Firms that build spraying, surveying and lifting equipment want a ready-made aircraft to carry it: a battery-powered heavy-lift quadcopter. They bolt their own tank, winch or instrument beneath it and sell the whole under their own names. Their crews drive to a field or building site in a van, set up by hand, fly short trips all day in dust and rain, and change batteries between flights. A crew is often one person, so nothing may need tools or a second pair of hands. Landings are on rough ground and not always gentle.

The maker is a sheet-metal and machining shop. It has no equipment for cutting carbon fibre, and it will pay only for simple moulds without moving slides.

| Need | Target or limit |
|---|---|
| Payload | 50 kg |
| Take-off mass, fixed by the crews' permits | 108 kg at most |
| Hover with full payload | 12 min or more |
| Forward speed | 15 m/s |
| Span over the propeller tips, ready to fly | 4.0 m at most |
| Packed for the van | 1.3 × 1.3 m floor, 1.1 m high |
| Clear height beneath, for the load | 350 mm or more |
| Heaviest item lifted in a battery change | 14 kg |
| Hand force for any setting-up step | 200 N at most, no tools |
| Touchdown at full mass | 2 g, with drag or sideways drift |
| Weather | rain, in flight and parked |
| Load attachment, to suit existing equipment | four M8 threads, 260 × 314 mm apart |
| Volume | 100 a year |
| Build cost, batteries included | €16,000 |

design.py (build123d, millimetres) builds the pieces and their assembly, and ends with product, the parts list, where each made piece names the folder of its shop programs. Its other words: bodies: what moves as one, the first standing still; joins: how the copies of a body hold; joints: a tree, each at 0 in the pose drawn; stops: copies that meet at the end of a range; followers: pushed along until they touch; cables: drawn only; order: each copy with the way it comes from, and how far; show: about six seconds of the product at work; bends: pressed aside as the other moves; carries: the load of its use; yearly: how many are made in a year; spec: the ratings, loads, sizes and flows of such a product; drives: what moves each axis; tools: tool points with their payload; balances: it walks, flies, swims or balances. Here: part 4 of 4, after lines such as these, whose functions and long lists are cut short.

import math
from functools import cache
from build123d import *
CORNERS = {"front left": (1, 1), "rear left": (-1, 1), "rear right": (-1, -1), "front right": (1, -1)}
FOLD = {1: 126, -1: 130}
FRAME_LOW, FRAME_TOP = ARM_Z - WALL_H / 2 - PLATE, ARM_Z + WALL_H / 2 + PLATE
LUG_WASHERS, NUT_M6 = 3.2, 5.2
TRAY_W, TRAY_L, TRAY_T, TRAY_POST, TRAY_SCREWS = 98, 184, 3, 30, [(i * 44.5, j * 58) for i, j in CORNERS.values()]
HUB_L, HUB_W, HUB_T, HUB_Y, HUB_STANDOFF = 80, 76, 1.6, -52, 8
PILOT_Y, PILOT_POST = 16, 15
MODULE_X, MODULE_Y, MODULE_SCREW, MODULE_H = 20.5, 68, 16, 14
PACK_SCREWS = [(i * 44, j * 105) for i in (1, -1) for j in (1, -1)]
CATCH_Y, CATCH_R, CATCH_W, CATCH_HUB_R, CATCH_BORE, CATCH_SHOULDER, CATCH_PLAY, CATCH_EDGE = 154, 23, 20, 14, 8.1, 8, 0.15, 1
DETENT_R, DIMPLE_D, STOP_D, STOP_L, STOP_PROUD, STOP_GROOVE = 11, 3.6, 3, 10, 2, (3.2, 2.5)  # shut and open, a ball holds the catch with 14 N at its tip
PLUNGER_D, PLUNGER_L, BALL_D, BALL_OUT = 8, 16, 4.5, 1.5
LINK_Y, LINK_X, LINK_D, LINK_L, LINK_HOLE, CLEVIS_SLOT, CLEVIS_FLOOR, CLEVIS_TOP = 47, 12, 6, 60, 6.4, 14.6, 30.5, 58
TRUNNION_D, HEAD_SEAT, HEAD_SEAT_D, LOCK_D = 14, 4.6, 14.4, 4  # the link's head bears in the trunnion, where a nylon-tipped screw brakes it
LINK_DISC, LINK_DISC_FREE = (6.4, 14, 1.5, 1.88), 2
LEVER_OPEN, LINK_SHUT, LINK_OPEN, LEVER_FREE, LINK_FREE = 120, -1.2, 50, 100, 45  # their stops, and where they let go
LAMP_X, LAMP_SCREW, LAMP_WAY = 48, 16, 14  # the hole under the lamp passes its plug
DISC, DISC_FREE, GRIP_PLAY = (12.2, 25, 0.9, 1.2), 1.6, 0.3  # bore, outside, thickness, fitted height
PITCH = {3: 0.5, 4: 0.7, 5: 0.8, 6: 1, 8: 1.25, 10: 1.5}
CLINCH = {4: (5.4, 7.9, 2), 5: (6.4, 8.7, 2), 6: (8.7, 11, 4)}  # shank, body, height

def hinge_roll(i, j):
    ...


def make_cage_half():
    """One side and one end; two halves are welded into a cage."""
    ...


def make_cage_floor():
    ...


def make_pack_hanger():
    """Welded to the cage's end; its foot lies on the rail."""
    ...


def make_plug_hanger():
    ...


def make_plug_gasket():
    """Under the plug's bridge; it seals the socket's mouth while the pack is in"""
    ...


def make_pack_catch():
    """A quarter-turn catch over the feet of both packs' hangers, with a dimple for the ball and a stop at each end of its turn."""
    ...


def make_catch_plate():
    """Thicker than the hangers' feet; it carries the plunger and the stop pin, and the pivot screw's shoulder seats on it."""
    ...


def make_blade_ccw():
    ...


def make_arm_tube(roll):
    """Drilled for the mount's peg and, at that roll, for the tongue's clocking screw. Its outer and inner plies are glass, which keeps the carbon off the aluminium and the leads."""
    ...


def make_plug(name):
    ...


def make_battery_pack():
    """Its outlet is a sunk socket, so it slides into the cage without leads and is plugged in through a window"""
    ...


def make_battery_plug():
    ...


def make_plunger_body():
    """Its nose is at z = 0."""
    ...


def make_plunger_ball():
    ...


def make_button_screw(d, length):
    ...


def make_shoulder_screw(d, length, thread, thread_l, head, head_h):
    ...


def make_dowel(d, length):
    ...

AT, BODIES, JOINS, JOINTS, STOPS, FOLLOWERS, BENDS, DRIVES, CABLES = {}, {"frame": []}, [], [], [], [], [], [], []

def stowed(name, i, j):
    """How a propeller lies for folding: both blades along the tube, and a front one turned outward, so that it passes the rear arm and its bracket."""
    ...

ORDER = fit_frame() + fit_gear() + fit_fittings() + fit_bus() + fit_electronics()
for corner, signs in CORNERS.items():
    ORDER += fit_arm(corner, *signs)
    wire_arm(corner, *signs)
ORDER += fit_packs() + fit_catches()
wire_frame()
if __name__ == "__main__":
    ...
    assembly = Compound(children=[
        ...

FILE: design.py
        *[place * make_blade_ccw() for place in AT["Blade CCW"]],  # Blade CCW
        *[place * make_arm_tube(hinge_roll(*CORNERS["rear right"])) for place in AT["Arm tube rear right"]],  # Arm tube rear right
        *[place * make_arm_tube(hinge_roll(*CORNERS["front right"])) for place in AT["Arm tube front right"]],  # Arm tube front right
        *[place * make_cage_half() for place in AT["Cage half"]],  # Cage half
        *[place * make_cage_floor() for place in AT["Cage floor"]],  # Cage floor
        *[place * make_pack_hanger() for place in AT["Pack hanger"]],  # Pack hanger
        *[place * make_plug_hanger() for place in AT["Plug hanger"]],  # Plug hanger
        *[place * make_battery_pack() for place in AT["Battery pack"]],  # Battery pack
        *[place * make_button_screw(4, 10) for place in AT["Button screw M4x10"]],  # Button screw M4x10
        *[place * make_battery_plug() for place in AT["Battery plug"]],  # Battery plug
        *[place * make_plug_gasket() for place in AT["Plug gasket"]],  # Plug gasket
        *[place * make_button_screw(3, 10) for place in AT["Button screw M3x10"]],  # Button screw M3x10
        *[place * make_plug("Pack plug") for place in AT["Pack plug"]],  # Pack plug
        *[place * make_pack_catch() for place in AT["Pack catch"]],  # Pack catch
        *[place * make_catch_plate() for place in AT["Catch plate"]],  # Catch plate
        *[place * make_dowel(STOP_D, STOP_L) for place in AT["Stop pin"]],  # Stop pin
        *[place * make_plunger_body() for place in AT["Plunger body"]],  # Plunger body
        *[place * make_plunger_ball() for place in AT["Plunger ball"]],  # Plunger ball
        *[place * make_shoulder_screw(8, CATCH_SHOULDER, 6, 11, 13, 5.5) for place in AT["Catch screw"]],  # Catch screw
    ])

PAINT, ANODISED, NYLON, BLACK_STEEL = "#4b4b4d paint", "#3e3e40 anodised aluminium", "#444446 plastic", "blackened steel"
SHEET_ALU, BAR_ALU, HARD_ALU, TOUGH_STEEL = "aluminium 5052-H32", "aluminium 6061-T6", "aluminium 7075-T6", "alloy steel 42CrMo4"
FLAKE = "zinc flake steel"  # ISO 10683, for class 12.9 that stays under load
MOTOR_KIT = "frameless outrunner motor 133 x 25, 36 slots, 42 poles, 45 KV, 18S, 18 N m, 40 N m peak"
PLUNGER = "ball plunger M8 x 16, slot, steel, 15 to 30 N"


def made(name, material, finish, **more):
    return {name: {"folder": name.lower().replace(" ", "_"), "material": material, "finish": finish, **more}}


def thread(d, start, end, male=False):
    return {"male": male, "d": d, "pitch": PITCH[d], "from": list(start), "to": list(end)}


def post_threads(d, height, depth):
    return [thread(d, (0, 0, 0), (0, 0, depth)), thread(d, (0, 0, height), (0, 0, height - depth))]


def unit(bought, material, finish, grams, **more):
    return {"bought": bought, "material": material, "finish": finish, "grams": grams, **more}


MODULE_THREADS = [thread(3, (0, j * MODULE_SCREW, 0), (0, j * MODULE_SCREW, -8)) for j in (1, -1)]
SCREWS = {"Screw": "ISO4762", "Button screw": "ISO7380", "Countersunk screw": "ISO10642"}
STOWED = {joint: angle for name, signs in CORNERS.items() for joint, angle in stowed(name, *signs).items()}


def every(joint, value):
    return {f"{name} {joint}": value for name in CORNERS}


product = {
    "name": "Heavy-lift quadcopter, 50 kg payload",
    "yearly": 100,
    "pieces": {
        **made("Top plate", SHEET_ALU, PAINT), **made("Bottom plate", SHEET_ALU, PAINT),
        **made("Outer wall", SHEET_ALU, PAINT), **made("Inner wall", SHEET_ALU, PAINT), **made("Arm stub", BAR_ALU, PAINT),
        **made("Hatch", SHEET_ALU, PAINT), **made("Hatch gasket", "foam", "black rubber"), **made("Cable grommet", "rubber EPDM", "black rubber"),
        **made("Tube grommet", "rubber EPDM", "black rubber"), **made("Lead comb", "rubber EPDM", "black rubber"), **made("Plug gasket", "foam", "black rubber"),
        **made("Bus bar", "copper", "tin"), **made("Bus carrier", "phenolic laminate", "#6b4a2b plastic"), **made("Bus lid", "PC", "clear"),
        **made("Avionics tray", SHEET_ALU, ANODISED), **made("Hub board", "FR4", "green"), **made("Socket gasket", "foam", "black rubber"),
        **made("Landing loop", BAR_ALU, PAINT), **made("Cross tube", BAR_ALU, PAINT),
        **made("Leg shoe left", BAR_ALU, PAINT), **made("Leg shoe right", BAR_ALU, PAINT), **made("Backing block", BAR_ALU, ANODISED),
        **made("Lower bracket left", "PA12", NYLON), **made("Lower bracket right", "PA12", NYLON),
        **made("Upper bracket left", "PA12", NYLON), **made("Upper bracket right", "PA12", NYLON),
        **made("Cage half", SHEET_ALU, PAINT), **made("Cage floor", SHEET_ALU, PAINT),
        **made("Pack hanger", SHEET_ALU, PAINT), **made("Plug hanger", SHEET_ALU, PAINT),
        **made("Pack guide", "acetal (POM)", "black plastic"), **made("Pack catch", BAR_ALU, ANODISED), **made("Catch plate", "stainless steel 304", "stainless steel"),
        **made("Hinge fork", HARD_ALU, ANODISED), **made("Hinge tongue", HARD_ALU, ANODISED),
        **made("Latch lever", "stainless steel 420", "dark grey stainless steel"), **made("Cam pad", "stainless steel 420", "stainless steel"),
        **made("Land facing", "stainless steel 420", "stainless steel"),
        **made("Latch barrel", TOUGH_STEEL, "zinc steel"), **made("Link trunnion", TOUGH_STEEL, "zinc steel"),
        **made("Latch spring", "stainless spring steel 301", "stainless steel", flexible=True),
        **made("Motor mount", BAR_ALU, ANODISED), **made("Clamp cap", BAR_ALU, ANODISED), **made("Controller case", BAR_ALU, ANODISED),
        **made("Pod shell", "PA6-GF30", NYLON), **made("Pod cover", "PA6-GF30", NYLON),
        **made("Stator hub", BAR_ALU, ANODISED), **made("Bearing spacer", BAR_ALU, "aluminium"), **made("Bearing cover", BAR_ALU, ANODISED),
        **made("Rotor bell", BAR_ALU, ANODISED), **made("Rotor shaft", TOUGH_STEEL, "zinc steel"),
        **made("Blade hub", HARD_ALU, ANODISED), **made("Blade plate", HARD_ALU, ANODISED), **made("Bulkhead", SHEET_ALU, PAINT),
        **{f"Arm tube {name}": unit(f"carbon fibre tube 50 x 44 x 590 with glass outer and inner plies, cut, drilled and ground, {name}", "carbon fibre composite", "#4a4a4c plastic", 400) for name in CORNERS},
        **{f"Blade {hand}": unit(f"folding propeller blade 57 x 20 inch with a bronze bush in its root, {hand}", "carbon fibre composite", "#6e6e70 plastic", 370) for hand in ("CW", "CCW")},
        "Stator stack": unit(MOTOR_KIT, "laminated silicon steel", "steel", 900),
        "Stator windings": unit(MOTOR_KIT, "copper, varnished", "copper", 430),
        "Magnet ring": unit(MOTOR_KIT, "steel ring with neodymium magnets", "nickel", 490),
        "Motor controller": unit("sensorless FOC motor controller 18S 80 V, 70 A, 200 A peak, CAN and PWM, 12 V lamp output, potted", "circuit board, potted", "green", 170),
        "Lamp": unit("LED navigation lamp 12 V 3 W with two brass M3 inserts", "PC", "#58585a plastic", 18, threads=[thread(3, (0, j * LAMP_SCREW, 0), (0, j * LAMP_SCREW, -8)) for j in (1, -1)]),
        "Supply plug": unit("keyed latching plug 100 V 90 A, 200 A peak, two poles and four signal pins", "PA6 and plated copper", "black plastic", 12),
        "Phase plug": unit("keyed latching three-pole motor plug 100 V 90 A, 200 A peak", "PA6 and plated copper", "black plastic", 14),
        "Lamp plug": unit("keyed latching two-pole plug 12 V 2 A", "PA6 and plated copper", "black plastic", 2),
        "Pack plug": unit("keyed latching right-angle battery plug 100 V 250 A, 400 A peak, with signal pins", "PA6-GF30 and plated copper", "black plastic", 35),
        "Battery pack": unit("lithium battery pack 18S 66.6 V 28 Ah, 350 A peak, with protection board (BMS), solid-state main switch with a stop input, power button, fuse and thermistor",
                             "lithium cells in an ABS case", "#3a3a3c plastic", 9000, threads=[thread(4, (x, y, 0), (x, y, 10)) for x, y in PACK_SCREWS]),
        "Battery plug": unit("keyed blind-mate battery plug 100 V 250 A, 400 A peak, with signal and interlock pins", "PA6-GF30 and plated copper", "black plastic", 45),
        "Battery socket": unit("floating touch-proof blind-mate battery socket 100 V 250 A, 400 A peak, with walled, drained pole chambers and signal and interlock contacts",
                               "PA6-GF30 and plated copper", "black plastic", 70),
        "Socket screw": unit("low-head shoulder screw 4 x 4.5, M3, head 11", "stainless steel 304", "stainless steel", 1.7, threads=[thread(3, (0, 0, 0), (0, 0, -4), True)]),
        "Antenna": unit("helical GNSS antenna with radio aerial, flange mount", "ASA", "#3a3a3c plastic", 35),
        "Flight controller": unit("flight controller 5 V 4 W for rigid mounting, with two ORed supply inputs, damped triple IMU, rotor-speed notch filter, barometer and CAN",
                                  "circuit boards in an aluminium case", "black paint", 110),
        "Radio": unit("command and telemetry radio module 12 V 4 W, with CAN and a stop output", "circuit board in an aluminium case", "aluminium", 45, threads=MODULE_THREADS),
        "Satellite receiver": unit("dual-antenna GNSS heading receiver 5 V 1.5 W, CAN", "circuit board in an aluminium case", "aluminium", 40, threads=MODULE_THREADS),
        "Main lug": unit("tube lug 25 mm2, M6, narrow palm, barrel in heat-shrink", "tinned copper", "tin", 11),
        "Arm lug": unit("tube lug 10 mm2, M6, barrel in heat-shrink", "tinned copper", "tin", 7),
        "Fused lug": unit("ring terminal M4 with an in-line ceramic fuse 3 A 125 V DC, 10 kA, for 0.5 mm2", "tinned copper and ceramic", "tin", 3),
        "Tap lug": unit("insulated ring terminal 0.5 mm2, M4", "tinned copper", "tin", 0.8),
        "Lug screw": unit("button screw M6 x 16, 10.9, with captive conical spring washer and plain washer", "alloy steel 10.9", "zinc steel", 6.6,
                          threads=[thread(6, (0, 0, 0), (0, 0, LUG_WASHERS - 16), True)]),
        "Gasket spacer": unit("spacer sleeve 4.2 x 6 x 2", "stainless steel 304", "stainless steel", 0.23),
        "Controller standoff": unit("hexagon standoff M4 x 15, female-female, 7 across flats", "brass", "brass", 4.18, threads=post_threads(4, PILOT_POST, PILOT_POST / 2)),
        "Chain anchor": unit("end bracket with tie plate, of a one-way energy chain 32 x 15, inside 25 x 10, R38", "PA66", "black plastic", 7),
        "Cable tie": unit("cable tie 4.8 x 200, nylon, 220 N", "PA66", "black plastic", 1.45, flexible=True),
        "Tray standoff": unit("round standoff M3 x 30, female-female", "aluminium", "aluminium", 1, threads=post_threads(3, TRAY_POST, 8)),
        "Board standoff": unit("round standoff M3 x 8, female-female", "brass", "brass", 1.4, threads=[thread(3, (0, 0, 0), (0, 0, HUB_STANDOFF))]),
        "Latch link": {"bought": f"ISO4762 M{LINK_D}x{LINK_L}", "material": "alloy steel 12.9", "finish": FLAKE},  # a nylon patch keeps the barrel from spinning
        "Link spring": unit(f"conical spring washer DIN 6796 M6, 14 x 6.4 x 1.5, {LINK_DISC_FREE} free, 8600 N", "spring steel", "zinc steel", 1.43),
        "Lever bush": unit("composite bush 12 x 14 x 6", "steel strip with sintered bronze and PTFE lining", "tin-plated steel", 1.8),
        "Blade strap": unit("hook-and-loop strap 16 x 800, which ties the folded blades to the tube", "polyester fabric", "#3a3a3c plastic", 7),
        "Link lock": unit("set screw M4 x 8 with a nylon tip", "alloy steel", BLACK_STEEL, 0.6, threads=[thread(LOCK_D, (0, 0, 0), (0, 0, -7), True)]),
        "Fold pin": unit("shoulder screw 12 x 40, M10, ISO 7379, 12.9", "alloy steel 12.9", FLAKE, 57.9, threads=[thread(10, (0, 0, 0), (0, 0, -16), True)]),
        "Catch screw": unit("shoulder screw 8 x 8, M6, ISO 7379, 12.9", "alloy steel 12.9", BLACK_STEEL, 10.5, threads=[thread(6, (0, 0, 0), (0, 0, -11), True)]),
        "Plunger body": unit(PLUNGER, "mild steel", BLACK_STEEL, 4.79, threads=[thread(PLUNGER_D, (0, 0, -PLUNGER_L), (0, 0, 0), True)]),
        "Plunger ball": unit(PLUNGER, "hardened steel", "hardened steel", 0.372),
        "Fold bush": unit("flanged composite bush 12 x 14 x 9, flange 20", "steel strip with sintered bronze and PTFE lining", "tin-plated steel", 3.96),
        "Payload nut": unit("closed-end blind rivet nut M8, flat head, sheet 0.5-3, steel", "zinc steel", "zinc steel", 8.5, threads=[thread(8, (0, 0, -8.5), (0, 0, -19.5))]),
        "Circlip": unit("shaft circlip DIN 471 20 x 1.2, groove 19 x 1.3", "spring steel", "blackened spring steel", 1.3, flexible=True),
        "Blade washer": unit("composite thrust washer 12.2 x 34 x 1", "steel strip with sintered bronze and PTFE lining", "tin-plated steel", 5.8),
        "Disc spring": unit(f"disc spring DIN 2093 B, 25 x 12.2 x 0.9, {DISC_FREE} free, 862 N", "spring steel 51CrV4", "phosphated, dark grey", 2.64),
        "Blade sleeve": unit("spacer sleeve 8.1 x 12 x 17.2, hardened", "stainless steel 420", "stainless steel", 8.2),
        "Bearing outer ring": {"bought": "BEARING 6004"}, "Bearing inner ring": {"bought": "BEARING 6004"},
        "Tube peg": {"bought": "ISO2338 5x12"}, "Drive pin": {"bought": "ISO2338 4x20"}, "Stop pin": {"bought": "ISO2338 3x10"},
        "Nut M6": {"bought": "ISO4032 M6"}, "Lock nut M10": {"bought": "ISO7040 M10"},
        "Rubber pad": {"bought": "FOOT 8x2.2"}, "Tapping screw": {"bought": "TAPPING 3.5x13"},
        **{f"Clinch nut M{d}": {"bought": f"CLINCH M{d}"} for d in CLINCH},
        **{name: {"bought": f"{SCREWS[kind]} {size}", "finish": "stainless steel" if size == "M6x10" else BLACK_STEEL}
           for name in AT for kind, _, size in [name.rpartition(" ")] if kind in SCREWS},
    },
    "bodies": BODIES,
    "joins": JOINS,
    "joints": JOINTS,
    "stops": STOPS,
    "followers": FOLLOWERS,
    "bends": BENDS,
    "drives": DRIVES,
    "tools": [{"on": "Bottom plate-1", "at": [0, 0, FRAME_LOW], "payload_kg": 50}],
    "balances": True,
    "carries": [{"on": [f"Payload nut-{n}" for n in range(1, 5)], "newtons": 490}],
    # Main bus: two 18S packs in parallel, 66.6 V (75.6 full), 200 A in hover and 700 A for seconds. Each pack has its own plug, socket
    #   and pair of 25 mm2 leads to the bus bars: 100 A, 350 at peak.
    # Each rotor: its controller takes 50 A (175 at peak) by two 10 mm2 leads from the bars, and CAN and throttle by a four-core cable from the hub board,
    #   all on one plug; three 8 mm2 phase leads on a plug reach the stator, and a pair on a plug gives the lamp 12 V, 0.25 A. The motors have no brake or encoder.
    # Hub board: two channels that share only ground, each with its own 0.5 mm2 pair (0.2 A), 3 A fuse on the plus bar, 12 V rail (1 A) and 5 V rail (1.2 A).
    #   Each feeds one of the flight controller's two ORed inputs (0.8 A) and can carry it alone. A also feeds the satellite receiver (5 V, 0.3 A) and B the radio
    #   (12 V, 0.33 A), each behind a resettable fuse; their 12 V rails then give 0.51 and 0.70 A. The LEDs are for service, with the hatch off.
    # Sensors: inertial units and barometer in the flight controller, both antennas by coax, each pack's BMS by CAN through its socket.
    # Stop: the radio's stop output runs by a core of its own, past the flight controller, through both sockets to the packs' main switches, and opens them when
    #   it goes high; a dead radio or a cut core leaves them shut. The radio is also on the CAN bus, by which it disarms the four controllers, and these stop when
    #   their signal ends. A pack's outlet is dead until it is seated and its power button is pressed; its main switch precharges the bus, and also opens on that button.
    "cables": CABLES,
    "order": ORDER,
    "show": [
        {"move": STOWED, "seconds": 0.6},
        {"move": every("lever", LEVER_FREE), "seconds": 0.3},
        {"move": every("link", LINK_FREE), "seconds": 0.3},
        {"move": {f"{name} fold": FOLD[i] for name, (i, _) in CORNERS.items()}, "seconds": 1.2},
        {"move": every("fold", 0), "seconds": 1.2},
        {"move": every("link", 0), "seconds": 0.3},
        {"move": every("lever", 0), "seconds": 0.3},
        {"move": dict.fromkeys(STOWED, 0), "seconds": 0.6},
        {"move": {f"{name} rotor": -1440 * i * j for name, (i, j) in CORNERS.items()}, "seconds": 3, "steady": True},
    ],
    "spec": {
        "grams": 57000,  # 39 kg empty, and 18 kg of packs; the take-off limit allows 58
        "volts": 66.6,
        "loads": [{"on": f"Blade hub-{n}", "newtons": 560, "way": [0, 0, 1]} for n in range(1, 5)],  # peak thrust
    },
}
